**Background**
Universities and driver-training laboratories teach automated driving on full-size cars, which need a test track, or on toys, which carry no real sensors. They want a four-wheeled, battery-electric vehicle platform with no cab and a load deck. It should run on campus roads and behave like a small car. The laboratory operates the vehicles itself and pays for their repairs.

**Goals**
- Carry 200 kg on a flat area of at least 1,000 × 400 mm, no higher than 650 mm, with fixing points for changing equipment.
- Steer like a road car, within a 3 m radius.
- Reach 8 km/h on the straight; climb a 15% ramp laden, and stay parked there without power.
- Stop within 2.5 m from top speed, laden.
- Run for 2 hours at a mean draw of 400 W.
- Obey commands over CAN, from a hand set or an on-board computer.
- Stop by itself when a stop is pressed, the radio link is lost, or either end touches a person at 0.15 m/s.

**Constraints**
- Length up to 1.8 m; it must pass an 800 mm doorway.
- Mass up to 130 kg, so that four people can lift it.
- At least 75 mm of ground clearance, standing laden.
- 48 V supply, to suit the laboratories' chargers.
- A forward camera with a 1/4-20 tripod thread, and a forward radar.
- Wet roads and wheel spray, but no wading.
- A dead vehicle can be pushed. One person changes the battery in ten minutes, with hand tools.
- 100 vehicles a year, in the middle price range. The maker is a sheet-metal and machine shop. This volume can't pay for press or die-casting tools, and a few fitters do all the assembly.

## Design

**What the road and the ramp ask**

I plan on a 100 kg vehicle, but calculate with 115 kg until one is weighed: 315 kg laden, or 3,090 N, about 770 N a wheel. At 118 kg, the most that I expect, these loads grow by 1%.

- Ramp: 3,090 × 0.148 = 458 N, plus 46 N of rolling resistance. On 170 mm tyres that is 504 × 0.17 = 86 N m.
- Steering at standstill, grip 0.8: 0.8 × 770 N × 71 mm = 44 N m a wheel, for a 120 mm wide tyre that runs 57 mm outside its steering axis.
- Energy: 400 W × 2 h = 800 Wh.

**Layout**

1. **Battery, electrics and steering gear lie between the axles, under the deck.** The wheelbase is 1,010 mm. The battery crosses the middle bay, with the electrical box above it and the steering gear ahead. The deck stands 513 to 552 mm high unladen.

2. **A welded steel frame carries, and thin panels cover.** A folded aluminium tub would be lighter, but each rear damper pushes up with 1.1 kN at one point, so it would need a cross member there anyway. A scraped panel also unscrews. The frame is mostly 30 × 30 × 2 mm S235 tube. The cross tube over the rear dampers sees 1.1 kN × 119 mm = 131 N m, or 77 MPa at its vent hole. A bump that doubles this leaves it under the 235 MPa yield. Fatigue at the hole and the welds is still to be worked out.

3. **The payload sits on rails.** Two 20 mm T-slot profiles lie on the top tubes, 428 mm apart, and open through slots in the deck. With all 200 kg midway between the bay posts, each top tube takes 981 N × 380 mm / 4 = 93 N m, or 51 MPa. The rear dampers bend it more at the bay posts: up to 1.1 kN × 190 mm = 209 N m, or 115 MPa. A bump that doubles this comes close to yield, so the tail braces' share must be calculated.

**Driving and parking**

4. **One motor and a differential drive the rear wheels.** Two hub motors would each have to give 43 N m at walking pace, and need two controllers. One 3.2 N m motor through 40:1 gives 3.2 × 40 × 0.9 = 115 N m, against 86. At 6,000 rpm the wheels turn at 150 rpm: 9.6 km/h.

5. **The transaxle rides on one swing arm.** Its pivots lie 250 mm ahead of the axle. Independent rear wheels would need jointed shafts. The price is a heavy axle that can't roll against the frame, so the control board caps speed at 7 km/h on full lock.

6. **A spring-applied brake on the motor parks the vehicle.** Its 16 N m becomes 640 N m at the wheels, so tyre grip is the limit. A latching lever frees it for pushing.

**Steering like a car**

7. **One rack turns both front wheels.** A servo at each wheel would leave the steering geometry to software. Here inclined steering arms turn the inner wheel further. The rack moves 35 mm each way on arms 80 mm long: about 25° at the outer wheel and 29° at the inner.

8. **The servo has force in hand.** At full lock the two wheels' levers are 52 and 81 mm, so they need 44 / 0.052 + 44 / 0.081 = 1.39 kN. The pinion's 28 N m on an 18 mm radius gives 1.56 kN, and 2.44 kN at peak. Friction in the rack's bushes comes on top and may use up the rated margin; that sum is still to be done. Two ball bearings take the tooth load, so the reducer's shaft only turns the pinion.

9. **Double wishbones keep the wheels pointing straight over bumps.** A beam axle at wheel height would run through the frame's keel tubes, which carry the steering gear. The tie rods are 135 mm long, like the wishbones, and lie parallel to them. The knuckles are milled 7075 aluminium. The front wheels have about 50 mm of bump travel unladen, of which the payload uses 25.

**Stopping**

10. **An electric cylinder works four disc brakes.** Its 1 kN on a 12.7 mm piston gives 7.9 MPa, and the 18 mm stroke takes 0.3 s.

11. **One normally closed loop stops everything.** It runs through a stop button at each end, the bumpers' relay and the radio receiver. With a button only at the tail, someone at the nose would have to walk round a moving vehicle. When it opens, traction is cut and both brakes close; steering and disc brakes keep their supply for 3 s.

12. **The bumpers are soft and can feel.** A contact strip lies 15 mm under each face, on firm foam pads. At 0.15 m/s the brake stroke alone takes 45 mm. A swept-back front cushion would leave less than 36 mm of foam at its corners, and cushions 320 and 440 mm wide would let a tyre touch someone first. Both are therefore flat and 760 mm wide, and stand about 10 mm clear of the tyres, even on full lock. In line with the outer edges of tyres that point straight ahead, about 80 mm of foam lies behind the strip.

**Power, cables and hoses**

13. **The 48 V, 20 Ah pack holds 960 Wh.** It leaves through the left door after six door screws, one plug and two thumb screws. Leads and hoses pass the splash walls in grommets, and cross to moving parts in free bows. No wire crosses the deck.

**Making, at 100 a year**

- Frame: sawn tubes and laser-cut plates, welded in jigs and powder coated. Nut holes and tabs locate on flat faces.
- Body: 2 mm 5052 aluminium, laser cut and folded to an inner radius of 2 mm, with clinch nuts where a panel's back is out of reach.
- Steering housing and knuckles: milled from solid, with bearing seats that open toward the cutter.
- Hubs, stub axles, spacers and bushes: turned from bar or tube.
- Brake discs: laser cut, hardened and ground.
- Bumpers: foam poured into a simple mould, with 1° of draft; the cores are laser cut, and so are the backs, from 8 mm 5052 aluminium.
- Bought: transaxle, motor, parking brake, servo, reducer, brake hydraulics, dampers, wheels, bearings, battery, controllers and sensors.

**Assembly**

1. Weld and coat the frame; set its rivet nuts and grommets.
2. Fit the bumpers, then the steering gear, built on the bench.
3. Hang wishbones, front dampers, knuckles and tie rods.
4. Raise the swing arm with its transaxle; fit its dampers.
5. Fit the brake unit and hoses, and bleed them.
6. Fit the traction controller, electrical box and harness.
7. Fit flanks, battery, doors, nose, radar and tail.
8. Lay the rails, deck and hatch; mount the wheels and set the toe.
9. Prove the stop loop with the wheels raised.

For service, the electrical box lifts out through the hatch and bares the traction controller.

**Check against the brief**

| Target | Verdict |
|---|---|
| 200 kg on 1,000 × 400 mm | Partly met: standing, it carries a centred load that spans the rails, 428 mm apart and 917 mm long. The deck is about 1,240 × 472 mm, but its hatch and its screw heads, 2.75 mm proud, call for a load plate on spacers across the rails, which isn't in the model yet |
| Deck up to 650 mm | Met: 552 mm at the tail |
| 3 m turning radius | Met: about 2.7 m over the front bumper's outer corner |
| 8 km/h on the straight | Met: 9.6 km/h |
| Climb 15% | Met: 86 of 115 N m |
| Park on 15% | To be tested: nose down, both rear tyres need a grip of about 0.36, with the laden vehicle's centre of mass midway between the axles and 550 mm up |
| Stop in 2.5 m | To be tested: 0.8 m of brake stroke plus 0.7 m at a grip of 0.5, if the calipers reach it |
| 2 hours | Met: 960 / 400 = 2.4 h with a new pack; one that has lost a sixth only just lasts 2 h, and is due for replacement |
| CAN, hand set or computer | Provided: the radio receiver and the computer are both on the CAN bus; to be proved with their software |
| Stop button and lost link | Provided; to be proved on each vehicle |
| Touch at 0.15 m/s | Missed over the outermost 15 mm on each side of both ends, where the cushion reaches past its contact strip; on full lock a front tyre reaches past it too, by 12 mm. The strips must reach further out. Elsewhere to be tested, with 57 mm of foam or more behind the strip for 45 mm of brake stroke |
| 1.8 m; 800 mm doorway | Met: 1.65 m and 760 mm, also with the front wheels on full lock |
| 130 kg | To be weighed; 100 to 118 kg expected. Steel bars under the shoulders serve as grips |
| 75 mm clearance | Met: about 90 mm under the lower ball-joint screws |
| 48 V; camera and radar | Met: 48 V pack, 1/4-20 camera screw, both sensors facing forward |
| Wet roads | To be tested |
| Pushing when dead | To be tested: the lever frees the parking brake, but the disc brakes' cylinder must also run back without power; if it can't, it needs a hand release |
| Battery in ten minutes | To be timed |
| Middle price | Not costed |

These points stay open, and must be settled before release:

- All four discs share one hydraulic circuit; if it leaks, only the rear parking brake is left. They must be split into two circuits, each with a front brake, by a tandem cylinder that the model doesn't have. Its stroke is still to be worked out, because a leaking half uses up its share before the other half brakes; so is the room for it and for a second feed from the reservoir.
- On full lock a front tyre reaches about 376 mm from the vehicle's middle, but the contact strip only 364 mm. Wider cushions would leave too little of the doorway. The cushions themselves reach 380 mm, so their outermost 15 mm can brush someone without a stop. This needs strips close under the cushions' sides, not 15 mm in.
- About 0.45 kN at the end of the front cushion bends its back for good, and a harder knock can push it onto a tyre. It unscrews, but a rubbing tyre can hinder the steering, so a stiffer carrier must hold it off.
- The 2 mm hatch isn't a place for heavy loads, yet it lies in the load area; the load plate must bridge it.
- Both splash walls rise to within 1 mm of the deck; lower ones would let spray in through 50 mm at the bay's rear, and through 20 mm above the cross tube at its front. That leaves the bay the slots in its floor for air, so its heat is to be measured.
- Unladen, the wheels can drop only about 6 mm, so their grip on uneven ground is to be tested.

design.py (build123d, millimetres) builds the pieces and their assembly, and ends with product, the parts list, where each made piece names the folder of its shop programs. Its other words: bodies: what moves as one, the first standing still; joins: how the copies of a body hold; joints: a tree, each at 0 in the pose drawn; stops: copies that meet at the end of a range; loops: pins that close a linkage; couples: gears, screws, belts and cables; rolls: how it runs on the floor; springs: their two ends; cables: drawn only; order: each copy with the way it comes from, and how far; show: about six seconds of the product at work; along: threaded on before the wire is fixed; carries: the load of its use; yearly: how many are made in a year; spec: the ratings, loads, sizes and flows of such a product; drives: what moves each axis; tools: tool points with their payload; unit: two parts of one bought reducer or screw; tolerances: datums, sizes and fits that matter, by piece. Part 1 of 4:

FILE: design.py
"""Drive-by-wire teaching chassis: Ackermann steering, double wishbones in front, a driven swing axle behind.

Sizes are in the chassis' own frame: +x to the tail, +y to the vehicle's right, deck level.
Unladen, the chassis stands nose down by RAKE about its front axle.
"""
from functools import cache
from itertools import combinations
from math import acos, asin, atan, atan2, cos, degrees, hypot, pi, radians, sin, sqrt, tan

from build123d import *


# ---- Stance
RAKE = 1.7
AXLE_X = 505
TYRE_R, TYRE_W = 170, 120
FRONT_Z = TYRE_R
REAR_Z = FRONT_Z - 2 * AXLE_X * tan(radians(RAKE))
FRONT_Y, REAR_Y = 262, 290  # middle of the tyres
SIDES = (-1, 1)  # left, right
SAG = 25  # the payload sinks the chassis so far, until the wishbones lie level

# ---- Holes
M4_CLEAR, M5_CLEAR, M6_CLEAR, M8_CLEAR, M10_CLEAR = 4.5, 5.5, 6.6, 9, 10.5
M5_WIDE = 6.5  # where bends or welds lie between the screws
CLINCH_HOLE, CLINCH_HOLE_M6, STANDOFF_HOLE = 6.4, 8.7, 4.2
RIVET_HOLE = 7  # blind rivet nut M5 with a small countersunk head
LEAD_IN = 0.5
VENT = 4
FORK_PLAY = 0.3  # a fork is so much wider than what its bolt clamps in it

# ---- Deck
SKIN = 2
DECK_Z, DECK_Y, DECK_REAR = 518, 236, 640
NOSE_X, NOSE_Y, CHEEK_X = -674, 106, -602
SHOULDER_SLOPE = 29
SHOULDER_END_Y, SHOULDER_STEP_Y, SHOULDER_Y = 290, 325, 352
FLANK_X = -15  # middle of door, legs and shoulder step
STEP_ROOT, STEP_TIP = 308, 260
LIFT_BAR, LIFT_BAR_WALL, LIFT_BAR_Y, LIFT_BAR_L, GUSSET_X = 20, 1.5, 328, 500, 150  # bears each shoulder's edge
TAIL_X = 606
RAIL, RAIL_Y, RAIL_END = 20, 214, 11
RAIL_SCREWS_X = (-469, 426)
SLOT_W, SLOT_SHORT = 7, 25
CROSS_SCREW_Y, CROSS_SLOT = 154, 272
HATCH_X, HATCH_L, HATCH_W, HATCH_R, SEAM = 21, 360, 332, 25, 1
HATCH_SCREWS = [(i * 166, j * 152) for i in (-1, 1) for j in SIDES] + [(0, j * 155) for j in SIDES] + [(i * 169, 0) for i in (-1, 1)]
LEDGE_W, LEDGE_T = 22, 3
BEARER_Y, BEARER_H, BEARER_T = 181, 32, 3
DECK_TUBES_X, DECK_SCREW_Y = (-205, 283, 550), 100
NOSE_SCREWS = [(-628, 150), (-592, 187)]
TAIL_SCREWS = [(586, 193), (612, 45), (617, 170)]
SHOULDER_SCREWS = [(-578, 277), (-484, 289), (-386, 301), (340, 304), (461, 291), (579, 277)]
POST_X, POST_H, POST_FOOT, POST_PCD = -634, 60, 66, 50
POST_BORE, POST_BORE_DEPTH, POST_LEAD, POST_LEAD_X = 20, 48, 4.5, 7.5  # way of the camera lead, which is threaded before its plug is fitted

# ---- Flanks, nose and tail
SKIRT_Z, LEG_Y, LEG_INNER, LEG_OUTER = 155, 312, 125, 187
RECESS_Y, RECESS_HALF, RECESS_TOP = 231, 96, 458
ARCHES = {-1: dict(end=CHEEK_X + 4, top=416, knee=-412, radius=160, screws=[(-577, 447), (-539, 437), (-491, 440), (-371, 394), (-298, 306), (-226, 216)]),
          1: dict(end=TAIL_X - SKIN, top=413, knee=374, radius=280, screws=[(583, 446), (545, 433), (450, 436), (333, 387), (261, 297), (197, 215)])}
FLANGE_W, END_FLANGE_TOP = 32, {-1: 468, 1: 442}
END_FLANGE_Y = {-1: 244, 1: 216}
CORNER_SCREWS = {-1: [(260, 428), (260, 455)], 1: [(229, 426), (261, 426)]}
DOUBLER_W, DOUBLER_IN = 38, 25
DOOR = [(-105, 211), (105, 211), (135, 262), (135, 442), (-135, 442), (-135, 262)]
DOOR_SCREWS = [(-125, 272), (125, 272), (0, 221), (-125, 400), (125, 400), (0, 432)]
SERVICE, SERVICE_BEZEL = [(i * 25, 405) for i in (-1, 1)], 29  # key switch and charge socket, in the right door
FLANK_SCREWS = [(i * 160, z) for z in (313, 430) for i in (-1, 1)]
NOSE_BOTTOM, TAIL_BOTTOM, TAIL_CREASE, TAIL_LIP = 415, 410, 487, 645
TAIL_VENT_Y, TAIL_VENT_W, TAIL_VENT_Z, TAIL_VENT_UP = 210, 60, 481, 18
POD_X, POD_TOP, POD_HALF, POD_WING = 630, 484, (140, 117), 45
LAMP_Z, LAMP_L, LAMP_H = 442, 236, 50
LAMP_SCREW_Y, LAMP_STUD = 80, 10
BUTTON_Y, BUTTON_Z, BUTTON_HOLE = 211, 463, 22.3
NOSE_BUTTON_Y, NOSE_BUTTON_Z = 80, 465
BUTTON_BODY = 18  # behind the panel

# ---- Frame
TUBE, TUBE_WALL, TUBE_R = 30, 2, 4
HALF = TUBE / 2
TOP_Z = DECK_Z - SKIN - RAIL - HALF
TOP_FROM, TOP_TO = -AXLE_X - 25, DECK_TUBES_X[-1] + HALF
BAY_X, LOW_Z, MID_Z = 205, SKIRT_Z + HALF, 260
INNER_Y = RAIL_Y - HALF
FLOOR_T, SPLASH_T = 2, 1.5
FLOOR_Z = LOW_Z + HALF + FLOOR_T
DOOR_PLATE_T = 3
HORN_Y, KEEL_Z, HORN_Z, NOSE_TUBE_Z = 45, 165, 290, 363
TAB_T, BULKHEAD_T, TUBE_PLAY = 4, 4, 0.5
BULKHEAD_FOOT, BULKHEAD_TOP = 122, 316
HOSE_EYE_RISE, HOSE_EYE_Y, HOSE_EYE_X, HOSE_SLIT = 17, 66, 400, 7  # on the bulkheads, and on the trailing arms
STRUT_Y, TAIL_TUBE_X, TAIL_TUBE_Z = 155, 670, 200
STRUT_FOOT = (TAIL_TUBE_X - 2, TAIL_TUBE_Z + HALF)
STRUT_RISE = TOP_Z - HALF - STRUT_FOOT[1]
STRUT_LEAN = degrees(atan((STRUT_FOOT[0] - DECK_TUBES_X[-1]) / STRUT_RISE))
BRACE_TO = STRUT_FOOT[0] - (MID_Z - STRUT_FOOT[1]) * tan(radians(STRUT_LEAN)) - HALF / cos(radians(STRUT_LEAN))
ANGLE, ANGLE_T, ANGLE_HOLE, BATTERY_HEEL, BOX_HEEL = 30, 3, 17, 102, 120
BATTERY_Z, BOX_Z, BATTERY_SCREW_Y, BOX_SCREW_Y = 232, 400, 160, 125
BATTERY_TONGUE, BATTERY_HOOK_X, FOOT_T = 150, 91, 3  # the pack's far foot ends under two hooks

# ---- Bumpers and radar
BUMPER_H = 135
CARRIER_T, BACK_T, CARRIER_HOLE = 3, 8, 12
REAR_BUMPER = dict(back=TAIL_TUBE_X + HALF + CARRIER_T + BACK_T, depth=112, width=760, z=207)
FRONT_BUMPER = dict(back=-715, depth=120, width=760, z=310)  # clear of the tyres on full lock
BUMPER_CORNER, BUMPER_EDGE, BUMPER_DRAFT = 55, 10, 1
CARRIER = (250, 135)
BUMPER_SCREWS = [(j * 105, k * 45) for j in SIDES for k in (-1, 1)]
STRIP_W, STRIP_T, STRIP_UP, STRIP_UNDER = 16, 5, 22, 15  # the contact strip runs right round, just under the cushion's face
CORE_T, CORE_GAP = 20, 6  # two pads of firm foam bear it, with its lead between them
HORN_FROM = FRONT_BUMPER["back"] + CARRIER_T + BACK_T
RADAR_X, RADAR_Z, RADAR = -756, 403, (25, 134, 44)
RADAR_FEET_X, RADAR_SCREW_Y = (-645, -605), 35

# ---- Wheel ends; w runs outward from the middle of the tyre
RIM_R, RIM_SEAT_R, RIM_HALF = 117.5, 101.5, 50  # 8 inch bead seat
SPOKES, SPOKE_ANGLE = 5, {-1: 3, 1: 86}
VALVE_W, VALVE_HOLE = 19, 11.3  # snap-in valve TR412, midway between two spokes
SHAFT_D, SHAFT_END_W, SHOULDER_W = 20, 25, -22
KEY, KEY_L, KEY_W, KEY_DEPTH, KEY_PLAY = 6, 25, -8, 2.8, 0.04  # DIN 6885 A
HUB_END_W, DISC_W, DISC_T, DISC_D, DISC_PCD, DISC_BORE = 5, -8, 2.5, 140, 58, 46
DRIVE_PIN, DRIVE_PIN_L, DRIVE_PIN_PCD, PIN_FIT = 6, 20, 34, 0.02
WASHER_W, WASHER_D, WASHER_T, WASHER_BORE, CAP_D, CAP_W = 26, 30, 5, 12.5, 32, 39
WHEEL_SCREW, LOCK_WASHER_T = 12, 2.5
LUG_X, LUG_Z, EAR_T, BANJO = 52, 26, 10, 73

# ---- Suspension
KINGPIN_Y, BALL_Z, ARM_L = 205, 58, 135
CASTER = 5  # against the deck; RAKE less against the floor
KINGPIN = Pos(-AXLE_X, 0, FRONT_Z) * Rot(0, CASTER, 0)
ARM_SHIFT, ARM_RISE = BALL_Z * sin(radians(CASTER)), BALL_Z * cos(radians(CASTER))
DROOP = degrees(asin(SAG / ARM_L))
ARM_REACH = ARM_L * cos(radians(DROOP))
PIVOT_Y, PIVOT_Z = KINGPIN_Y - ARM_REACH, FRONT_Z + SAG
SLEEVE_D, SLEEVE_L, SLEEVE_BORE = 25, 100, 20
BUSH_FLANGE, BUSH_L, PIVOT_D, PIVOT_L = 2.8, 25, 15, 106
PIVOT_FORK = PIVOT_L + FORK_PLAY
BALL_W, RING_D, RING_W = 12, 22, 7  # wide-angle spherical bearings of bore 10 to ISO 12240-1, series G, and rod ends with the same ball
ARM_T, ARM_EYE_R, RING_SEAT, RING_LIP, CONE_H, ROD_END_GAP = 10, 20, RING_D - 0.03, 20, 6, 30
ARM_TOP = ARM_T - RING_W / 2
BALL_RISE = CONE_H + BALL_W / 2
KNUCKLE_HALF = BALL_Z - BALL_RISE
KNUCKLE_IN, KNUCKLE_OUT = -15, FRONT_Y + SHOULDER_W - KINGPIN_Y
BEARING_D, BEARING_W, BEARING_RING = 42, 12, 27  # 6004
BEARING_SEAT = BEARING_D - 0.02  # N7
DAMPER_L, EYE_FORK, EYE_RISE, TAB_RISE = 200, 30, 21, 35  # its length under the unladen chassis
EYE_W = EYE_FORK - FORK_PLAY
DAMPER_LEVER, DAMPER_LEAN = 87, 22
DAMPER_FOOT = tuple(Vector(PIVOT_Y, PIVOT_Z + ARM_RISE) + Vector(DAMPER_LEVER, ARM_TOP + EYE_RISE).rotate(Axis.Z, -DROOP))[:2]
DAMPER_HEAD = (DAMPER_FOOT[0] - DAMPER_L * sin(radians(DAMPER_LEAN)), DAMPER_FOOT[1] + DAMPER_L * cos(radians(DAMPER_LEAN)))
BUMP, REBOUND, SPRING_FROM, SPRING_TO = 34, 4, 50, 175  # the damper's stroke each way from there
SWING_X, SWING_Y, SWING_T = BAY_X + HALF + TAB_RISE, 137, 8
SWING_TUBE_X, SWING_TUBE_Z, REAR_DAMPER_Y = 410, 151, 80
SWING_TUBE, SWING_WALL = 40, 2.5  # twisted when one wheel takes the axle's load
REAR_FOOT_Z = SWING_TUBE_Z + SWING_TUBE / 2 + EYE_RISE
REAR_HEAD_Z = REAR_FOOT_Z + DAMPER_L
AXLE_SCREWS = [(0, 34), (-34, 0), (0, -34)]

# ---- Steering
STEER_ARM, STEER_ARM_IN, STEER_ARM_T = 80, 20, 16
TIE_OUTER_Y = KINGPIN_Y - STEER_ARM_IN
TIE_OUTER = KINGPIN * Pos(STEER_ARM, 0, STEER_ARM_T / 2 + BALL_RISE)
TIE_X, TIE_INNER_Y, TIE_Z = round(TIE_OUTER.position.X), TIE_OUTER_Y - ARM_REACH, round(TIE_OUTER.position.Z + SAG)  # the tie rods lie parallel to the wishbones
RACK, RACK_L, RACK_X, RACK_TRAVEL = 18, 308, -359, 35
YOKE_T, YOKE_BAR, YOKE_ARM, YOKE_NOSE, YOKE_PIN, YOKE_PIN_L = 10, 22, 22, 13, 5, 18
YOKE_Z = TIE_Z - BALL_RISE - YOKE_T
RACK_Z = YOKE_Z + YOKE_T + RACK / 2
YOKE_SCREWS, YOKE_PINS = ([(RACK_X, side * (RACK_L / 2 - inset)) for side in SIDES] for inset in (6.5, 16.5))
MODULE, TEETH, RACK_GAPS, BACKLASH = 2, 18, 15, 0.1  # at full lock the teeth end in the mouth of a bush
PITCH_R = MODULE * TEETH / 2
PINION_X = RACK_X + RACK / 2 - MODULE + PITCH_R
MOTOR_SHAFT, SMALL_KEY = 14, (5, 22)  # shafts of both motors and the reducer, with a key to DIN 6885 A
SMALL_KEY_FLOOR, SMALL_KEY_DEPTH, SHAFT_BORE = MOTOR_SHAFT / 2 - 3, 2.3, MOTOR_SHAFT + 0.02
GEAR_BASE_T = 4
HOUSING_Z, HOUSING_TOP = KEEL_Z + HALF + GEAR_BASE_T, RACK_Z + 31
HOUSING_WALL, HOUSING_HALF, TOWER_HALF = 25, 87, 42  # from the rack's axis, along it, and round the pinion
WING_TOP = 2 * RACK_Z - HOUSING_Z
HOUSING_SCREWS = [(RACK_X + i * 19, j * 72) for i in (-1, 1) for j in SIDES]
JOURNAL, CHAMBER_D, PINION_PLAY = 25, 42, 0.2
LOWER_BEARING, UPPER_BEARING = dict(d=37, ring=28.8, w=7, z=RACK_Z - 18), dict(d=47, ring=32, w=12, z=RACK_Z + 15.5)  # 6805 and 6005
TUNNEL_D, RACK_BUSH_L, RACK_FLANGE_D, RACK_FLANGE_T, RACK_FLANGE_PCD, RACK_PLAY = 30, 10, 48, 6, 39, 0.2
WIPER_T, WIPER_SQUEEZE, WIPER_PLATE_T, BUSH_PIN, BUSH_PIN_L = 3, 0.4, 2, 3, 10
PLUNGER_D, PLUNGER_L = 12, 26
SENSOR_D, SENSOR_SCREW_Y, SENSOR_EAR_T, MAGNET_H = 30, 25, 8, 8
REDUCER_PILOT, REDUCER_SCREW = 50, 33
REDUCER_H, SERVO_PCD = 76, 70  # 60 mm servo flange

# ---- Transaxle, from the middle of the rear axle
MOTOR_AT, CASE_Y = (45, 115), (20, 80)
MOTOR_D, MOTOR_L, MOTOR_PCD = 110, 140, 128
PARKING_D, PARKING_L, PARKING_PCD = 130, 48, 112
RELEASE_L, RELEASE_W, RELEASE_T, RELEASE_TURN = 100, 12, 4, 30  # the brake's hand lever
LAY_AT, CROWN_R, LAY_PINION_R, LAY_WHEEL_R, INPUT_R = (25, 64), 60, 8.4, 46.2, 8.25

# ---- Brake actuator and electrics
BRAKE_X, BRAKE_Z, BRAKE_HALF, BRAKE_T, BRAKE_STROKE, BRAKE_SCREW = -164, 222, 38, 3, 18, 17
BRAKE_TIE = 2 * (BRAKE_HALF - BRAKE_T)
PORTS, INLET = (96, 118), 42  # along the master cylinder
RESERVOIR_AT, RESERVOIR_D, RESERVOIR_SCREW = (-75, 181, 302), 40, 29  # behind the service door
BATTERY, BATTERY_PLUG = (196, 270, 140), (-73, 130)  # the plug's x and top
RECEIVER_X, RECEIVER_SCREW = 300, 27  # on a tail brace, where no sheet shields its aerial
CONTROLLER_X, CONTROLLER_SCREW_Y = 147, 95
CONTROLLER_STUDS = (43, 27, -13, -29, -45)  # y of B+, B-, U, V and W
BOX, BOX_T = (304, 276, 55), 2  # it lifts out through the hatch
BOX_FLOOR = BOX_Z + BOX_T
DEVICES = {"Fuse block": ((-30, 102), (58, 0)), "Contactor": ((125, 93), (0, 32)), "Converter": ((-54, 41), (45, 0)), "Computer": ((-58, -62), (0, 62)),
           "Precharge unit": ((62, 98), (0, 27)), "Delay relay": ((40, 42), (29, 0)), "Edge relay": ((32, -1), (36, 0))}  # middle, and a screw from there
BOARD_AT, BOARD, BOARD_T, BOARD_LIFT = (75, -72), (100, 84), 1.6, 8
BOARD_HOLES = [(i * 45, j * 37) for i in (-1, 1) for j in SIDES]
PLUGS = {"supply": (-32, 34), "stop": (-17, 35), "contactor": (0, 35), "parking": (15, 35), "lamp": (30, 35), "bumpers": (42, -14),
         "computer": (-33, -35), "steering": (-21, -35), "brake": (-9, -35), "traction": (3, -35), "radar": (16.5, -35), "receiver": (31.5, -35)}  # on the board
GROMMET_D, GROMMET_Z = 30, 432
FLOOR_GROMMET = (135, 35)
WALL_GROMMETS = [(-1, 1), (-1, 91), (1, -15), (1, -110)]  # end of the box, y
HOSE_FRONT, HOSE_REAR, PHASE_WAY, ENCODER_WAY = (BRAKE_HALF + sum(PORTS) / 2, BRAKE_Z), (182, 214), (CONTROLLER_STUDS[3], 300), (20, 300)  # y and z in the splash walls
SPLASH_WAYS = {end: [(y, GROMMET_Z) for wall, y in WALL_GROMMETS if wall == end] + more
               for end, more in ((-1, [HOSE_FRONT]), (1, [PHASE_WAY, ENCODER_WAY, *[(side * HOSE_REAR[0], HOSE_REAR[1]) for side in SIDES]]))}


# ---------------------------------------------------------------- helpers
def put(origin, z_dir=(0, 0, 1), x_dir=None):
    """A place, by its origin and the way of its z axis."""
    return Plane(origin, x_dir or ((0, 1, 0) if abs(Vector(z_dir).normalized().X) > 0.9 else Vector(1, 0, 0) - Vector(z_dir).normalized() * Vector(z_dir).normalized().X), z_dir).location


def shoulder_z(y, below=0):
    """Height of the shoulder's top, or of a face so far below it."""
    return DECK_Z - (abs(y) - DECK_Y) * tan(radians(SHOULDER_SLOPE)) - below / cos(radians(SHOULDER_SLOPE))


def shoulder_normal(side):
    return Vector(0, side * sin(radians(SHOULDER_SLOPE)), cos(radians(SHOULDER_SLOPE)))


def mirrored(points):
    """An outline from its right half."""
    return [*points, *[(p[0], -p[1], *p[2:]) for p in reversed(points)]]


def ring(pcd, count, start=0):
    return [(pcd / 2 * cos(radians(start + 360 * k / count)), pcd / 2 * sin(radians(start + 360 * k / count))) for k in range(count)]


def turned(profile, mode=Mode.ADD):
    """Revolves (radius, z) corners about z."""
    with BuildSketch(Plane.XZ) as section:
        Polygon(*profile, align=None)
    revolve(section.sketch, Axis.Z, mode=mode)


def rod(d, start, end, at=(0, 0), plane=Plane.XY, mode=Mode.ADD):
    """A cylinder along the plane's normal, from start to end."""
    with BuildSketch(plane.offset(start)) as section:
        with Locations(at):
            Circle(d / 2)
    extrude(section.sketch, end - start, mode=mode)


def block(xs, ys, zs, corner=0, mode=Mode.ADD):
    """A box between limits, its upright edges rounded."""
    with BuildSketch(Plane.XY.offset(zs[0])) as section:
        with Locations((sum(xs) / 2, sum(ys) / 2)):
            RectangleRounded(xs[1] - xs[0], ys[1] - ys[0], corner) if corner else Rectangle(xs[1] - xs[0], ys[1] - ys[0])
    extrude(section.sketch, zs[1] - zs[0], mode=mode)


def holes(d, points, start, end, plane=Plane.XY):
    with BuildSketch(plane.offset(start)) as section:
        with Locations(*points):
            Circle(d / 2)
    extrude(section.sketch, end - start, mode=Mode.SUBTRACT)


def pierce(d, places, thick=SKIN):
    """Holes through a sheet that lies under each place."""
    with Locations(*[place * Pos(0, 0, -thick / 2) for place in places]):
        Cylinder(d / 2, thick + 1, mode=Mode.SUBTRACT)


def blind_hole(d, depth, drill_depth, pitch, place):
    """A tapped hole down from the place, with the rest of its drilled hole."""
    core = (d - pitch) / 2
    with BuildPart(mode=Mode.PRIVATE) as tool:
        turned([(0, 0), (d / 2, 0), (d / 2, -depth), (core, -depth), (core, -drill_depth), (0, -drill_depth - core * tan(radians(31)))])
    add(tool.part.moved(place), mode=Mode.SUBTRACT)


def pin_hole(d, depth, place):
    """A reamed blind hole down from the place."""
    blind_hole(d, depth, depth + 0.5, d - round(d - 0.2, 1), place)


def lead_in(d, place):
    """The chamfer at the mouth of a bore that goes down from the place."""
    with Locations(place):
        Cone(d / 2 - LEAD_IN, d / 2 + LEAD_IN, 2 * LEAD_IN, align=(Align.CENTER, Align.CENTER, Align.MAX), mode=Mode.SUBTRACT)


def keyway(width, bore, depth, start, end):
    block((0, bore / 2 + depth), (-(width + KEY_PLAY) / 2, (width + KEY_PLAY) / 2), (start, end), mode=Mode.SUBTRACT)


def key_seat(width, length, floor, middle):
    with BuildSketch(Plane.YZ.offset(floor)) as seat:
        with Locations((0, middle)):
            SlotOverall(length, width, rotation=90)
    extrude(seat.sketch, width, mode=Mode.SUBTRACT)


def clipped(corners, point, inward):
    """What is left of an outline on the inward side of a line."""
    kept = []
    for a, b in zip(corners, corners[1:] + corners[:1]):
        da, db = (a - point).dot(inward), (b - point).dot(inward)
        kept += [a] * (da >= 0) + ([a + (b - a) * (da / (da - db))] if da * db < 0 else [])
    return kept


def fold_sheet(facets, outward, thick=SKIN, rounds=()):
    """Sheet behind flat facets, bent to an inner radius of one thickness wherever two of them share an edge.

    outward: about the way that the first facet looks; each further one borders an earlier one. rounds: (corner, radius).
    """
    facets = [[Vector(p) for p in facet] for facet in facets]
    normals = [sum((a.cross(b) for a, b in zip(f, f[1:] + f[:1])), Vector()).normalized() for f in facets]
    normals[0] *= 1 if normals[0].dot(Vector(outward)) > 0 else -1
    flats, bends = list(facets), []
    for i, j in sorted(combinations(range(len(facets)), 2), key=lambda pair: pair[1]):
        shared = [p for p in facets[i] if any((p - q).length < 1e-6 for q in facets[j])]
        if len(shared) != 2:
            continue
        start, along = shared[0], (shared[1] - shared[0]).normalized()
        into = [(way := normals[k].cross(along)) * (1 if way.dot(sum(facets[k], Vector()) / len(facets[k]) - start) > 0 else -1) for k in (i, j)]
        normals[j] = into[1].cross(along) * -into[0].cross(along).dot(normals[i])
        angle = normals[i].get_angle(normals[j])
        convex = into[1].dot(normals[i]) < 0
        setback = (2 * thick if convex else thick) * tan(radians(angle / 2))
        for k, way in zip((i, j), into):
            flats[k] = clipped(flats[k], start + way * setback, way)
        bends.append((i, j, start, along, into, setback, angle, convex))
    for flat, normal in zip(flats, normals):
        plane = Plane(flat[0], z_dir=normal)
        with BuildSketch(plane) as face:
            Polygon(*[tuple(plane.to_local_coords(p))[:2] for p in flat], align=None)
            for corner, radius in rounds:
                if any((p - Vector(corner)).length < 1e-6 for p in flat):
                    fillet(face.vertices().sort_by_distance(plane.to_local_coords(Vector(corner)))[0], radius)
        extrude(face.sketch, thick, dir=-normal)
    for i, j, start, along, into, setback, angle, convex in bends:
        spans = [[(p - start).dot(along) for p in flats[k] if abs((p - start).dot(way) - setback) < 1e-6] for k, way in zip((i, j), into)]
        a, b = (start + into[0] * setback + along * s for s in (max(map(min, spans)), min(map(max, spans))))
        edge = Face(Wire.make_polygon([a, b, b - normals[i] * thick, a - normals[i] * thick]))
        revolve(edge, Axis(a + normals[i] * (-2 * thick if convex else thick), normals[i].cross(normals[j])), angle)


ALONG_Y = Plane((0, 0, 0), (1, 0, 0), (0, -1, 0))  # x, z; its normal is -y
ALONG_X = Plane.YZ  # y, z


# ---------------------------------------------------------------- body
def band_corners(end):
    """The band round a wheel arch, on the right: its top corners and the foot of its leg. end: -1 front, 1 rear."""
    return (Vector(ARCHES[end]["end"], SHOULDER_END_Y - 2, shoulder_z(SHOULDER_END_Y - 2, SKIN)),
            Vector(FLANK_X + end * STEP_ROOT, SHOULDER_STEP_Y - 2, shoulder_z(SHOULDER_STEP_Y - 2, SKIN)),
            Vector(FLANK_X + end * LEG_INNER, LEG_Y, SKIRT_Z))


def band_normal(end, side=1):
    tip, root, foot = band_corners(end)
    normal = (root - tip).cross(foot - tip).normalized() * -end
    return Vector(normal.X, side * normal.Y, normal.Z)


def on_band(end, x, z, side=1):
    tip, normal = band_corners(end)[0], band_normal(end)
    return Vector(x, side * (tip.Y - (normal.X * (x - tip.X) + normal.Z * (z - tip.Z)) / normal.Y), z)


def band_plane(end, side):
    """The band's outer face, with x to the tail and y up on both sides."""
    return Plane(put(on_band(end, ARCHES[end]["knee"], ARCHES[end]["top"], side), band_normal(end, side) * -side))


def arch_line(end):
    arch = ARCHES[end]
    return [(FLANK_X + end * LEG_OUTER, SKIRT_Z), (arch["knee"], arch["top"]), (arch["end"], arch["top"])]


def shoulder_screws(side):
    return [put((x, side * y, shoulder_z(y)), shoulder_normal(side)) for x, y in SHOULDER_SCREWS]


def arch_screws(side):
    return [put(on_band(end, x, z, side), band_normal(end, side)) for end in ARCHES for x, z in ARCHES[end]["screws"]]


def corner_screws(end, side):
    return [put((ARCHES[end]["end"] + end * SKIN, side * y, z), (end, 0, 0)) for y, z in CORNER_SCREWS[end]]


def flank_screws(side, points):
    return [put((FLANK_X + x, side * RECESS_Y, z), (0, side, 0)) for x, z in points]


def deck_screws(points):
    return [Pos(x, side * y, DECK_Z) for side in SIDES for x, y in points]


def under(places, depth=SKIN):
    return [place * Pos(0, 0, -depth) for place in places]


RAIL_SCREWS = deck_screws([(x, RAIL_Y) for x in RAIL_SCREWS_X]) + deck_screws([(-AXLE_X, CROSS_SCREW_Y)])
PILLAR_SCREWS = deck_screws([(x, DECK_SCREW_Y) for x in DECK_TUBES_X])
POST_SCREWS = [(POST_X + x, y) for x, y in ring(POST_PCD, 3)]


def make_deck():
    with BuildPart() as deck:
        shoulder = [(DECK_REAR, DECK_Y), (TAIL_X, SHOULDER_END_Y), (FLANK_X + STEP_ROOT, SHOULDER_STEP_Y), (FLANK_X + STEP_TIP, SHOULDER_Y),
                    (FLANK_X - STEP_TIP, SHOULDER_Y), (FLANK_X - STEP_ROOT, SHOULDER_STEP_Y), (CHEEK_X, SHOULDER_END_Y), (CHEEK_X, DECK_Y)]
        fold_sheet([mirrored([(NOSE_X, NOSE_Y, DECK_Z), (CHEEK_X, DECK_Y, DECK_Z), (DECK_REAR, DECK_Y, DECK_Z)]),
                    *[[(x, side * y, shoulder_z(y)) for x, y in shoulder] for side in SIDES]], (0, 0, 1),
                   rounds=[((x, side * y, shoulder_z(y)), 4) for x, y in shoulder if y in (SHOULDER_END_Y, SHOULDER_Y) for side in SIDES])
        with BuildSketch(Plane.XY.offset(DECK_Z)):
            with Locations((HATCH_X, 0)):
                RectangleRounded(HATCH_L + 2 * SEAM, HATCH_W + 2 * SEAM, HATCH_R + SEAM)
            with Locations(*[(sum(RAIL_SCREWS_X) / 2, side * RAIL_Y) for side in SIDES]):
                SlotOverall(RAIL_SCREWS_X[1] - RAIL_SCREWS_X[0] - 2 * SLOT_SHORT, SLOT_W)
            with Locations((-AXLE_X, 0)):
                SlotOverall(CROSS_SLOT, SLOT_W, rotation=90)
            with Locations((POST_X, 0)):
                Circle(POST_BORE / 2)
        extrude(amount=-SKIN, mode=Mode.SUBTRACT)
        pierce(M5_WIDE, RAIL_SCREWS + PILLAR_SCREWS + deck_screws(NOSE_SCREWS + TAIL_SCREWS) + shoulder_screws(-1) + shoulder_screws(1))
        pierce(M5_CLEAR, [Pos(x, y, DECK_Z) for x, y in POST_SCREWS])
    return deck.part


def make_hatch():
    with BuildPart() as hatch:
        with BuildSketch():
            RectangleRounded(HATCH_L, HATCH_W, HATCH_R)
            with Locations(*HATCH_SCREWS):
                Circle(M5_CLEAR / 2, mode=Mode.SUBTRACT)
        extrude(amount=SKIN)
    return hatch.part


def make_hatch_ledge():
    with BuildPart() as ledge:
        with BuildSketch():
            RectangleRounded(HATCH_L + 2 * 18, HATCH_W + 2 * 18, HATCH_R + 18)
            RectangleRounded(HATCH_L - 2 * LEDGE_W, HATCH_W - 2 * LEDGE_W, HATCH_R, mode=Mode.SUBTRACT)
            with Locations(*HATCH_SCREWS):
                Circle(CLINCH_HOLE / 2, mode=Mode.SUBTRACT)
        extrude(amount=LEDGE_T)
    return ledge.part


def door_outline(grow=0):
    with BuildSketch(mode=Mode.PRIVATE) as outline:
        Polygon(*DOOR, align=None)
        fillet(outline.vertices(), 15)
        if grow:
            offset(amount=grow)
    return outline.sketch


@cache
def make_right_flank():
    with BuildPart() as flank:
        recess, others, rounds = [], [], []
        for end, arch in ARCHES.items():
            tip, root, foot = band_corners(end)
            crease_top = foot + (root - foot) * ((RECESS_TOP - SKIRT_Z) / (root.Z - SKIRT_Z))
            recess_foot = Vector(FLANK_X + end * RECESS_HALF, RECESS_Y, SKIRT_Z)
            recess_top = crease_top + (recess_foot - foot) * ((crease_top.Y - RECESS_Y) / (LEG_Y - RECESS_Y))
            toe, knee, heel = (on_band(end, x, z) for x, z in arch_line(end))
            along = (root - tip).normalized()
            flange = [tip + along * 10, root - along * 25]
            inward = shoulder_normal(1).cross(along) * (FLANGE_W * end)
            corner = on_band(end, arch["end"], END_FLANGE_TOP[end])
            recess += [recess_foot, recess_top][::end]
            others += [[recess_foot, foot, crease_top, recess_top],
                       [foot, toe, knee, heel, corner, on_band(end, arch["end"] - end * 5, END_FLANGE_TOP[end] + 6), flange[0], flange[1], crease_top],
                       [*flange, flange[1] + inward, flange[0] + inward],
                       [heel, corner, (arch["end"], END_FLANGE_Y[end], corner.Z), (arch["end"], END_FLANGE_Y[end], heel.Z)]]
            rounds += [(knee, arch["radius"]), (toe, 3)]
        fold_sheet([recess, *others], (0, 1, 0), rounds=rounds)
        extrude(ALONG_Y.offset(-RECESS_Y) * Pos(FLANK_X, 0) * door_outline(SEAM), SKIN, mode=Mode.SUBTRACT)
        pierce(M6_CLEAR, flank_screws(1, FLANK_SCREWS))
        pierce(M5_CLEAR, arch_screws(1))
        pierce(CLINCH_HOLE, under(shoulder_screws(1) + corner_screws(-1, 1) + corner_screws(1, 1)))
    return flank.part


def make_left_flank():
    with BuildPart() as flank:
        add(make_right_flank())
        mirror(about=Plane.XZ, mode=Mode.REPLACE)
    return flank.part


def make_door():
    with BuildPart() as door:
        extrude(door_outline(), SKIN)
        holes(M5_CLEAR, DOOR_SCREWS, 0, SKIN)
    return door.part


def make_service_door():
    with BuildPart() as door:
        add(make_door())
        holes(SERVICE_BEZEL + 3, SERVICE, 0, SKIN)
    return door.part


def arch_doubler(end):
    """A strip that stiffens the edge of a wheel arch from behind."""
    plane = band_plane(end, 1)
    flat = lambda x, z: Vector(*tuple(plane.to_local_coords(on_band(end, x, z)))[:2])
    toe, knee, heel = (flat(x, z) for x, z in arch_line(end))
    up, out = (knee - toe).normalized(), (heel - knee).normalized()
    off_up, off_out = (Vector(-way.Y, way.X) * end for way in (up, out))
    with BuildPart() as doubler:
        with BuildSketch():
            with BuildLine():
                FilletPolyline(toe + up * 45 + off_up * DOUBLER_IN, knee + (off_up + off_out) * (DOUBLER_IN / (1 + off_up.dot(off_out))),
                               heel - out * 10 + off_out * DOUBLER_IN, radius=ARCHES[end]["radius"] + DOUBLER_IN)
            trace(line_width=DOUBLER_W)
        extrude(amount=SKIN, dir=(0, 0, 1))
        holes(CLINCH_HOLE, [flat(x, z) for x, z in ARCHES[end]["screws"]], 0, SKIN)
    return doubler.part


def make_front_doubler():
    return arch_doubler(-1)


def make_rear_doubler():
    return arch_doubler(1)


def make_nose():
    top, face_x, cheek_x, cheek_y = DECK_Z - SKIN, NOSE_X + SKIN, CHEEK_X + SKIN, DECK_Y - 2
    with BuildPart() as nose:
        facets = [mirrored([(face_x, NOSE_Y, NOSE_BOTTOM), (face_x, NOSE_Y, top - 4)])]
        for side in SIDES:
            inner, outer = Vector(face_x, side * NOSE_Y, top), Vector(cheek_x, side * cheek_y, top)
            along = (outer - inner).normalized()
            flange, inward = [inner + along * 18, outer - along * 18], Vector(along.Y, -along.X) * (side * 44)
            drop, low = Vector(0, 0, -4), Vector(0, 0, NOSE_BOTTOM - top)
            facets += [[inner + low, outer + low, outer + drop, flange[1] + drop, flange[1], flange[0], flange[0] + drop, inner + drop],
                       [*flange, flange[1] + inward, flange[0] + inward],
                       [outer + low, (cheek_x, side * 279, NOSE_BOTTOM), (cheek_x, side * 286, shoulder_z(286, 3)), outer + drop]]
        fold_sheet(facets, (-1, 0, 0))
        pierce(CLINCH_HOLE, under(deck_screws(NOSE_SCREWS)))
        pierce(M5_WIDE, corner_screws(-1, -1) + corner_screws(-1, 1))
        holes(BUTTON_HOLE, [(NOSE_BUTTON_Y, NOSE_BUTTON_Z)], face_x, face_x + SKIN, ALONG_X)
    return nose.part


def make_tail():
    top, lip_y, crease_y = DECK_Z - SKIN, 226, 285
    with BuildPart() as tail:
        fold_sheet([mirrored([(TAIL_X, 278, TAIL_BOTTOM), (TAIL_X, crease_y, TAIL_CREASE)]),
                    mirrored([(TAIL_X, crease_y, TAIL_CREASE), (TAIL_LIP, lip_y, top)]),
                    mirrored([(TAIL_LIP, lip_y, top), (TAIL_SCREWS[0][0] - 12, lip_y, top)])], (1, 0, 0))
        slope = Vector(TAIL_LIP - TAIL_X, 0, top - TAIL_CREASE).normalized()
        edge, square = Vector(TAIL_X, TAIL_CREASE) + Vector(slope.X, slope.Z) * TAIL_VENT_UP, Vector(slope.Z, -slope.X) * 2 * SKIN
        for side in SIDES:  # vents across the crease
            with BuildSketch(ALONG_Y.offset(side * TAIL_VENT_Y)):
                Polygon((TAIL_X - 2 * SKIN, TAIL_VENT_Z), (TAIL_X + 2 * SKIN, TAIL_VENT_Z), edge + square, edge - square, (TAIL_X - 2 * SKIN, TAIL_CREASE + SKIN), align=None)
            extrude(amount=TAIL_VENT_W / 2, both=True, mode=Mode.SUBTRACT)
        with BuildSketch(ALONG_X.offset(TAIL_X)):
            with Locations((0, LAMP_Z)):
                RectangleRounded(2 * LAMP_SCREW_Y + 30, 36, 10)  # way to the lamp
            with Locations((BUTTON_Y, BUTTON_Z)):
                Circle(BUTTON_HOLE / 2)
        extrude(amount=-SKIN, mode=Mode.SUBTRACT)
        pierce(CLINCH_HOLE, under(deck_screws(TAIL_SCREWS)))
        pierce(M5_WIDE, corner_screws(1, -1) + corner_screws(1, 1))
    return tail.part


def make_lamp_pod():
    foot, head, wing_top = *POD_HALF, POD_TOP - 4
    back = TAIL_X + SKIN
    with BuildPart() as pod:
        crease = lambda side: [(POD_X, side * foot, TAIL_BOTTOM), (POD_X, side * head, wing_top - 2)]
        fold_sheet([mirrored([*crease(1), (POD_X, head - 8, POD_TOP)]),
                    mirrored([(POD_X, head - 8, POD_TOP), (TAIL_X, head + POD_WING - 12, POD_TOP)]),
                    *[[*crease(side), *[(back, y + side * POD_WING, z) for _, y, z in reversed(crease(side))]] for side in SIDES]], (1, 0, 0))
        holes(M5_CLEAR, [(side * LAMP_SCREW_Y, LAMP_Z) for side in SIDES], POD_X - SKIN, POD_X, ALONG_X)
        holes(12, [(0, LAMP_Z)], POD_X - SKIN, POD_X, ALONG_X)
    return pod.part


RAIL_SIDE = [(RAIL / 2, -RAIL / 2), *mirrored([(RAIL / 2, -3.1), (8.2, -3.1), (8.2, -5.5), (6.6, -5.5), (4, -2.9)])]  # a 20 mm profile with four 6 mm T-slots
RAIL_SECTION = [corner for c, s in ((1, 0), (0, 1), (-1, 0), (0, -1)) for corner in [(c * u - s * v, s * u + c * v) for u, v in RAIL_SIDE]]
LONG_RAIL_SPAN = RAIL_SCREWS_X[1] - RAIL_SCREWS_X[0]


def mounting_rail(span):
    with BuildPart() as rail:
        with BuildSketch(ALONG_X) as section:
            Polygon(*RAIL_SECTION, align=None)
        extrude(section.sketch, span / 2 + RAIL_END, both=True)
        holes(M5_CLEAR, [(-span / 2, 0), (span / 2, 0)], -RAIL / 2, RAIL / 2)
    return rail.part


def make_long_rail():
    return mounting_rail(LONG_RAIL_SPAN)


def make_cross_rail():
    return mounting_rail(2 * CROSS_SCREW_Y)


POST_PROFILE = [(POST_FOOT / 2, 0), (POST_FOOT / 2, 7), (POST_FOOT / 2 - 1, 8), (20, 8), (17, 44), (12, 49), (12, POST_H - 1), (11, POST_H)]


def make_camera_post():
    with BuildPart() as post:
        turned([(POST_BORE / 2, 0), *POST_PROFILE, (M6_CLEAR / 2, POST_H), (M6_CLEAR / 2, POST_BORE_DEPTH), (POST_BORE / 2, POST_BORE_DEPTH)])
        holes(5, ring(POST_PCD, 3), 0, 8)
        holes(POST_LEAD, [(POST_LEAD_X, 0)], POST_BORE_DEPTH, POST_H)
    return post.part


def bumper_plan(size, inset=0):
    """A cushion seen from above, or a line so far under its face; x runs across the vehicle, and its back lies on y = 0."""
    side = [(size["width"] / 2 - y * tan(radians(BUMPER_DRAFT)), y) for y in (-BUMPER_H, size["depth"])]
    with BuildSketch(mode=Mode.PRIVATE) as plan:
        Polygon(*side, *[(-x, y) for x, y in reversed(side)], align=None)
        fillet([v for v in plan.vertices() if v.Y > 0], BUMPER_CORNER)
        if inset:
            offset(amount=-inset)
        Rectangle(2 * size["width"], 2 * size["depth"], align=(Align.CENTER, Align.MIN), mode=Mode.INTERSECT)
    return plan.sketch


def bumper_slab(size, height, inset=0):
    """The plan, so high at the back, with the mould's draft."""
    with BuildPart(mode=Mode.PRIVATE) as slab:
        with BuildSketch():
            Rectangle(2 * size["width"], height)
        extrude(amount=size["depth"] + 1, taper=BUMPER_DRAFT)
        extrude(ALONG_Y * bumper_plan(size, inset), height, both=True, mode=Mode.INTERSECT)
    return slab.part


def bumper(size):
    """A cushion of soft foam; its back lies on z = 0, and x runs across the vehicle."""
    with BuildPart() as cushion:
        add(bumper_slab(size, BUMPER_H))
        fillet([e for e in cushion.edges() if e.center().Z > 1 and abs(e.center().Y) > BUMPER_H / 3], BUMPER_EDGE)
        with Locations((0, STRIP_UP)):  # slot for the contact strip and its cores
            add(bumper_slab(size, CORE_T + 2 * size["depth"] * tan(radians(BUMPER_DRAFT)), STRIP_UNDER - 1), mode=Mode.SUBTRACT)
    return cushion.part


def make_rear_bumper():
    return bumper(REAR_BUMPER)


def make_front_bumper():
    return bumper(FRONT_BUMPER)


def bumper_core(size):
    """Half of the pad that the contact strip lies on; it crushes while the vehicle stops."""
    with BuildPart() as core:
        extrude(bumper_plan(size, STRIP_UNDER + STRIP_T), CORE_T / 2, both=True)
        split(bisect_by=ALONG_X.offset(CORE_GAP / 2))
    return core.part


def make_rear_bumper_core():
    return bumper_core(REAR_BUMPER)


def make_front_bumper_core():
    return bumper_core(FRONT_BUMPER)


def bumper_back(size):
    with BuildPart() as back:
        with BuildSketch():
            RectangleRounded(size["width"] - 16, BUMPER_H - 10, 8)
            with Locations(*BUMPER_SCREWS):
                Circle(3, mode=Mode.SUBTRACT)
            with Locations((0, STRIP_UP)):
                Circle(CARRIER_HOLE / 2 + 3, mode=Mode.SUBTRACT)
            with Locations((0, -20)):
                SlotOverall(180, 50, mode=Mode.SUBTRACT)
            with Locations((0, 46)):
                SlotOverall(180, 14, mode=Mode.SUBTRACT)
            with Locations(*[(side * 280, -20) for side in SIDES]):
                RectangleRounded(90, 56, 12, mode=Mode.SUBTRACT)
        extrude(amount=BACK_T)
    return back.part


def make_rear_bumper_back():
    return bumper_back(REAR_BUMPER)


def make_front_bumper_back():
    return bumper_back(FRONT_BUMPER)


def make_radar_bracket():
    base, top, wall, half, rear = NOSE_TUBE_Z + HALF, RADAR_Z + RADAR[2] / 2, NOSE_BOTTOM - 6, HORN_Y + 18, RADAR_FEET_X[1] + 14
    with BuildPart() as bracket:
        fold_sheet([mirrored([(RADAR_X, half - 6, base), (RADAR_X + 6, half - 6, base), (RADAR_X + 6, half, base), (rear, half, base)]),
                    mirrored([(RADAR_X, half - 6, base), (RADAR_X, half - 6, top)]),
                    *[[(RADAR_X + 6, side * half, base), (rear, side * half, base), (rear, side * half, wall), (RADAR_X + 6, side * half, wall)] for side in SIDES]], (0, 0, -1),
                   rounds=[(corner, 5) for side in SIDES for corner in ((RADAR_X, side * (half - 6), top), (RADAR_X + 6, side * half, wall))])
        holes(M5_WIDE, [(x, side * HORN_Y) for x in RADAR_FEET_X for side in SIDES], base, base + SKIN)
        holes(M5_CLEAR, [(side * RADAR_SCREW_Y, RADAR_Z) for side in SIDES], RADAR_X, RADAR_X + SKIN, ALONG_X)
        holes(10, [(0, RADAR_Z)], RADAR_X, RADAR_X + SKIN, ALONG_X)
    return bracket.part


# ---------------------------------------------------------------- frame
def tube(start, end, nuts=(), vents=(), mitres=(0, 0), size=TUBE, wall=TUBE_WALL):
    """Box tube along x, with holes for rivet nuts and vents in its top wall. A mitre leans that end toward +x at the top."""
    with BuildPart() as piece:
        with BuildSketch(ALONG_X.offset(start - HALF)):
            RectangleRounded(size, size, 2 * wall)
            RectangleRounded(size - 2 * wall, size - 2 * wall, wall, mode=Mode.SUBTRACT)
        extrude(amount=end - start + TUBE)
        for x, mitre, way in zip((start, end), mitres, (1, -1)):
            split(bisect_by=Plane((x, 0, 0), z_dir=(way, 0, -way * tan(radians(mitre)))))
        for d, places in ((RIVET_HOLE, nuts), (VENT, vents)):
            if places:
                holes(d, [(x, 0) for x in places], 0, size / 2)
        for x in nuts:
            lead_in(RIVET_HOLE, Pos(x, 0, size / 2))
    return piece.part


BULKHEAD_X = PIVOT_FORK / 2 + BULKHEAD_T  # outer faces, from the front axle
STRUT_L = STRUT_RISE / cos(radians(STRUT_LEAN))
TUBES = {  # the sawn lengths of the frame and the swing arm
    "Top tube": dict(start=TOP_FROM, end=TOP_TO, nuts=RAIL_SCREWS_X),
    "Side tube": dict(start=-BAY_X - HALF, end=BAY_X + HALF),
    "Cross tube": dict(start=-INNER_Y, end=INNER_Y, nuts=[side * y for side in SIDES for y in (DECK_SCREW_Y, CROSS_SCREW_Y)]),
    "Plain cross tube": dict(start=-INNER_Y, end=INNER_Y, vents=[0]),
    "Bay post": dict(start=LOW_Z + HALF, end=TOP_Z - HALF, vents=[(LOW_Z + TOP_Z) / 2]),
    "Keel tube": dict(start=-AXLE_X - BULKHEAD_X - 6, end=-BAY_X - HALF),
    "Horn tube": dict(start=HORN_FROM, end=-AXLE_X + BULKHEAD_X + 6),
    "Nose tube": dict(start=HORN_FROM, end=-AXLE_X - HALF, nuts=RADAR_FEET_X),
    "Tower post": dict(start=HORN_Z + HALF, end=TOP_Z - HALF, vents=[420]),
    "Tail strut": dict(start=0, end=STRUT_L, vents=[STRUT_L / 2], mitres=(STRUT_LEAN, STRUT_LEAN)),
    "Tail brace": dict(start=BAY_X + HALF, end=BRACE_TO, nuts=[RECEIVER_X - RECEIVER_SCREW, RECEIVER_X + RECEIVER_SCREW], mitres=(0, -STRUT_LEAN)),
    "Tail tube": dict(start=-STRUT_Y - HALF - 6, end=STRUT_Y + HALF + 6),
    "Swing tube": dict(start=-SWING_Y + SWING_T / 2, end=SWING_Y - SWING_T / 2, vents=[0], size=SWING_TUBE, wall=SWING_WALL),
    "Lift bar": dict(start=-LIFT_BAR_L / 2, end=LIFT_BAR_L / 2, size=LIFT_BAR, wall=LIFT_BAR_WALL),
}


def make_top_tube():
    return tube(**TUBES["Top tube"])


def make_side_tube():
    return tube(**TUBES["Side tube"])


def make_cross_tube():
    return tube(**TUBES["Cross tube"])


def make_plain_cross_tube():
    return tube(**TUBES["Plain cross tube"])


def make_bay_post():
    return tube(**TUBES["Bay post"])


def make_keel_tube():
    return tube(**TUBES["Keel tube"])


def make_horn_tube():
    return tube(**TUBES["Horn tube"])


def make_nose_tube():
    return tube(**TUBES["Nose tube"])


def make_tower_post():
    return tube(**TUBES["Tower post"])


def make_tail_strut():
    return tube(**TUBES["Tail strut"])


def make_tail_brace():
    return tube(**TUBES["Tail brace"])


def make_tail_tube():
    return tube(**TUBES["Tail tube"])


def make_swing_tube():
    return tube(**TUBES["Swing tube"])


def make_lift_bar():
    return tube(**TUBES["Lift bar"])


def lift_bar_place(side):
    return put((FLANK_X, side * LIFT_BAR_Y, shoulder_z(LIFT_BAR_Y)), shoulder_normal(side)) * Pos(0, 0, -SKIN - LIFT_BAR / 2)


def make_gusset():
    """Reaches over the flank from a top tube to its lift bar; x runs outward and y up."""
    tip = [(lift_bar_place(1) * Pos(0, -LIFT_BAR / 2, k * (LIFT_BAR / 2 - 2))).position for k in (-1, 1)]
    with BuildPart() as gusset:
        with BuildSketch():
            Polygon((RAIL_Y + HALF, TOP_Z + HALF), (RAIL_Y + HALF, TOP_Z - HALF), *[(p.Y, p.Z) for p in tip], align=None)
        extrude(amount=TAB_T / 2, both=True)
    return gusset.part


BAY_RAIL_HALF = RECESS_Y - SKIN - DOOR_PLATE_T
BAY_RAIL_HOLES = [side * y for side in SIDES for y in (BATTERY_SCREW_Y, BOX_SCREW_Y)]  # one rail serves battery and box


def make_bay_rail():
    with BuildPart() as rail:
        with BuildSketch(ALONG_X):
            Polygon((0, 0), (ANGLE, 0), (ANGLE, ANGLE_T), (ANGLE_T, ANGLE_T), (ANGLE_T, ANGLE), (0, ANGLE), align=None)
        extrude(amount=BAY_RAIL_HALF, both=True)
        holes(CLINCH_HOLE, [(x, ANGLE_HOLE) for x in BAY_RAIL_HOLES], 0, ANGLE_T)
    return rail.part


def make_battery_hook():
    """Stops the pack's far foot at x = 0 and holds it down; the longer foot at the handle's end won't let the pack go home the wrong way round."""
    throat = FOOT_T + 0.5
    with BuildPart() as hook:
        with BuildSketch():
            Polygon((0, 0), (22, 0), (22, 6), (10, 13), (-12, 13), (-12, throat + 3), (-7, throat), (0, throat), align=None)
        extrude(amount=TAB_T / 2, both=True)
    return hook.part


RESERVOIR_SCREWS = [(RESERVOIR_AT[0] + i * RESERVOIR_SCREW, RESERVOIR_AT[2]) for i in (-1, 1)]


def make_reservoir_bracket():
    """Stands in the corner of the front battery rail."""
    heel, (end, z) = FLANK_X - BATTERY_HEEL + ANGLE_T, RESERVOIR_SCREWS[1]
    with BuildPart() as bracket:
        with BuildSketch():
            Polygon((heel, BATTERY_Z), (heel + 22, BATTERY_Z), (heel + 22, z - 20), (end + 10, z - 10), (end + 10, z + 10), (heel, z + 10), align=None)
        extrude(amount=TAB_T)
        holes(5, RESERVOIR_SCREWS, 0, TAB_T)
    return bracket.part


def make_door_plate():
    with BuildPart() as plate:
        with BuildSketch():
            with Locations((0, (LOW_Z + TOP_Z) / 2)):
                Rectangle(2 * BAY_X - TUBE, TOP_Z - LOW_Z - TUBE)
            with Locations((FLANK_X, BATTERY_Z + 74)):
                RectangleRounded(BATTERY[0] + 4, 148, 1.5, mode=Mode.SUBTRACT)
            with Locations(*[(FLANK_X + x, z) for x, z in SERVICE]):
                Circle(BUTTON_HOLE / 2, mode=Mode.SUBTRACT)
        extrude(amount=DOOR_PLATE_T)
        holes(CLINCH_HOLE, [(FLANK_X + x, z) for x, z in DOOR_SCREWS], 0, DOOR_PLATE_T)
        holes(CLINCH_HOLE_M6, [(FLANK_X + x, z) for x, z in FLANK_SCREWS], 0, DOOR_PLATE_T)
    return plate.part


BRAKE_FEET = [(BRAKE_X + i * 13, 0) for i in (-1, 1)]
FLOOR_SCREWS = [(CONTROLLER_X + i * 22, side * CONTROLLER_SCREW_Y) for i in (-1, 1) for side in SIDES]


def make_floor():
    with BuildPart() as floor:
        with BuildSketch():
            RectangleRounded(2 * BAY_X, 2 * INNER_Y - 4, 10)
            with GridLocations(50, 160, 4, 2), Locations((FLANK_X, 0)):
                SlotOverall(90, 10, rotation=90, mode=Mode.SUBTRACT)  # drains, and air for the battery
        extrude(amount=FLOOR_T)
        holes(CLINCH_HOLE, FLOOR_SCREWS, 0, FLOOR_T)
        holes(M5_CLEAR, BRAKE_FEET, 0, FLOOR_T)
    return floor.part


def splash_wall(end):
    """Shuts one end of the battery bay against the wheels' spray."""
    with BuildPart() as wall:
        with BuildSketch():
            with Locations((0, (LOW_Z + TOP_Z) / 2)):
                RectangleRounded(2 * RAIL_Y - 8, TOP_Z - LOW_Z - TUBE - 2, 5)
            with Locations((0, TOP_Z - TUBE)):  # on up to the deck, between the top tubes
                Rectangle(2 * INNER_Y - 2, DECK_Z - SKIN - 1 - TOP_Z + TUBE, align=(Align.CENTER, Align.MIN))
            with Locations(*SPLASH_WAYS[end]):
                Circle(GROMMET_D / 2, mode=Mode.SUBTRACT)
            if end > 0:
                with Locations(*[(side * STRUT_Y, MID_Z) for side in SIDES]):
                    RectangleRounded(TUBE + 3, TUBE + 3, TUBE_R + 1.5, mode=Mode.SUBTRACT)  # clear of the tail braces, so that it carries none of their load
                with Locations(*[(side * BEARER_Y, DECK_Z) for side in SIDES]):
                    Rectangle(BEARER_T + 2, 2 * (SKIN + LEDGE_T + BEARER_H + 1), mode=Mode.SUBTRACT)  # slots for the hatch bearers
        extrude(amount=SPLASH_T)
    return wall.part


def make_front_splash_wall():
    return splash_wall(-1)

def make_rear_splash_wall():
    return splash_wall(1)


def make_hatch_bearer():
    """A flat bar on edge under a long side of the hatch; its ends lie on two cross tubes."""
    (front, rear), top, seat = DECK_TUBES_X[:2], DECK_Z - SKIN - LEDGE_T, TOP_Z + HALF
    with BuildPart() as bearer:
        with BuildSketch():
            Polygon((front - 8, top), (front - 8, seat), (front + HALF + 1, seat), (front + HALF + 1, top - BEARER_H),
                    (rear - HALF - 1, top - BEARER_H), (rear - HALF - 1, seat), (rear + 8, seat), (rear + 8, top), align=None)
        extrude(amount=BEARER_T / 2, both=True)
    return bearer.part


def make_bulkhead():
    with BuildPart() as bulkhead:
        with BuildSketch():
            with Locations((0, (BULKHEAD_FOOT + BULKHEAD_TOP) / 2)):
                RectangleRounded(176, BULKHEAD_TOP - BULKHEAD_FOOT, 10)
            with Locations((0, (KEEL_Z + HORN_Z) / 2)):
                RectangleRounded(96, 70, 15, mode=Mode.SUBTRACT)
            with Locations(*[(side * HORN_Y, z + TUBE_PLAY / 2) for side in SIDES for z in (KEEL_Z, HORN_Z)]):
                RectangleRounded(TUBE + TUBE_PLAY, TUBE + TUBE_PLAY, TUBE_R, mode=Mode.SUBTRACT)
            with Locations(*[(side * PIVOT_Y, PIVOT_Z + k * ARM_RISE) for side in SIDES for k in (-1, 1)]):
                Circle(M10_CLEAR / 2, mode=Mode.SUBTRACT)
        extrude(amount=BULKHEAD_T)
    return bulkhead.part


def tab(rise, width=TUBE, hole=M10_CLEAR, thick=TAB_T):
    """A lug that stands on y = 0, with its hole so far above."""
    with BuildPart() as lug:
        with BuildSketch():
            Rectangle(width, rise, align=(Align.CENTER, Align.MIN))
            with Locations((0, rise)):
                Circle(width / 2)
                Circle(hole / 2, mode=Mode.SUBTRACT)
        extrude(amount=thick / 2, both=True)
    return lug.part


def make_hose_eye():
    """The made-up hose goes in sideways through the slit, and its split bush after it."""
    with BuildPart() as eye:
        add(tab(HOSE_EYE_RISE, 22, CARRIER_HOLE, CARRIER_T))
        block((-HOSE_SLIT / 2, HOSE_SLIT / 2), (HOSE_EYE_RISE, 2 * HOSE_EYE_RISE), (-CARRIER_T, CARRIER_T), mode=Mode.SUBTRACT)
    return eye.part


def make_damper_tab():
    return tab(EYE_RISE)


def make_pivot_tab():
    return tab(TAB_RISE)


def make_hanger_tab():
    return tab(TOP_Z - HALF - REAR_HEAD_Z)


def make_bumper_carrier():
    with BuildPart() as carrier:
        with BuildSketch():
            RectangleRounded(*CARRIER, 8)
            with Locations(*BUMPER_SCREWS):
                Circle(M6_CLEAR / 2, mode=Mode.SUBTRACT)
            with Locations((0, STRIP_UP)):
                Circle(CARRIER_HOLE / 2, mode=Mode.SUBTRACT)
        extrude(amount=CARRIER_T)
    return carrier.part


def make_gear_base():
    with BuildPart() as base:
        block((RACK_X - HOUSING_WALL - 2, PINION_X + TOWER_HALF), (-HOUSING_HALF + 6, HOUSING_HALF - 6), (0, GEAR_BASE_T), 5)
        block((PINION_X - 22, PINION_X + 22), (-SENSOR_SCREW_Y - 7, SENSOR_SCREW_Y + 7), (0, GEAR_BASE_T), 8, Mode.SUBTRACT)  # room for the angle sensor
        holes(M6_CLEAR, HOUSING_SCREWS, 0, GEAR_BASE_T)
    return base.part


# ---------------------------------------------------------------- suspension
def arm_blank():
    """A wishbone as cut: x along its pivot, y out to the ball joint. It is welded ARM_SHIFT off its sleeve's middle, for the caster."""
    root, half = SLEEVE_D / 2, SLEEVE_L / 2 - 8
    heel = Vector(half, root + 10)
    to_heel = heel - Vector(0, ARM_L)
    touch = Vector(0, ARM_L) + (to_heel.normalized() * ARM_EYE_R).rotate(Axis.Z, degrees(acos(ARM_EYE_R / to_heel.length)))
    with BuildPart() as plate:
        with BuildSketch(Plane.XY.offset(ARM_TOP - ARM_T)):
            Polygon((-half, root), (half, root), heel, touch, (-touch.X, touch.Y), (-heel.X, heel.Y), align=None)
            with Locations((0, ARM_L)):
                Circle(ARM_EYE_R)
                Circle(RING_LIP / 2, mode=Mode.SUBTRACT)
            with BuildSketch(mode=Mode.SUBTRACT) as window:
                Polygon((-26, root + 13), (26, root + 13), (15, 58), (-15, 58), align=None)
                fillet(window.vertices(), 7)
        extrude(amount=ARM_T)
    return plate.part


def make_arm_plate():
    """The bearing is pressed in from the knuckle's side, so that the wheel's load holds it against the lip."""
    with BuildPart() as plate:
        add(arm_blank())
        holes(RING_SEAT, [(0, ARM_L)], -RING_W / 2, RING_W / 2)
        lead_in(RING_SEAT, put((0, ARM_L, -RING_W / 2), (0, 0, -1)))
    return plate.part


def make_pivot_sleeve():
    with BuildPart() as sleeve:
        rod(SLEEVE_D, -SLEEVE_L / 2, SLEEVE_L / 2)
        rod(SLEEVE_BORE, -SLEEVE_L / 2, SLEEVE_L / 2, mode=Mode.SUBTRACT)
        for k in (-1, 1):
            lead_in(SLEEVE_BORE, put((0, 0, k * SLEEVE_L / 2), (0, 0, k)))
    return sleeve.part


BUSH_BORE, PIVOT_BORE, PIVOT_CHAMFER = PIVOT_D + 0.2, 10.4, 0.3
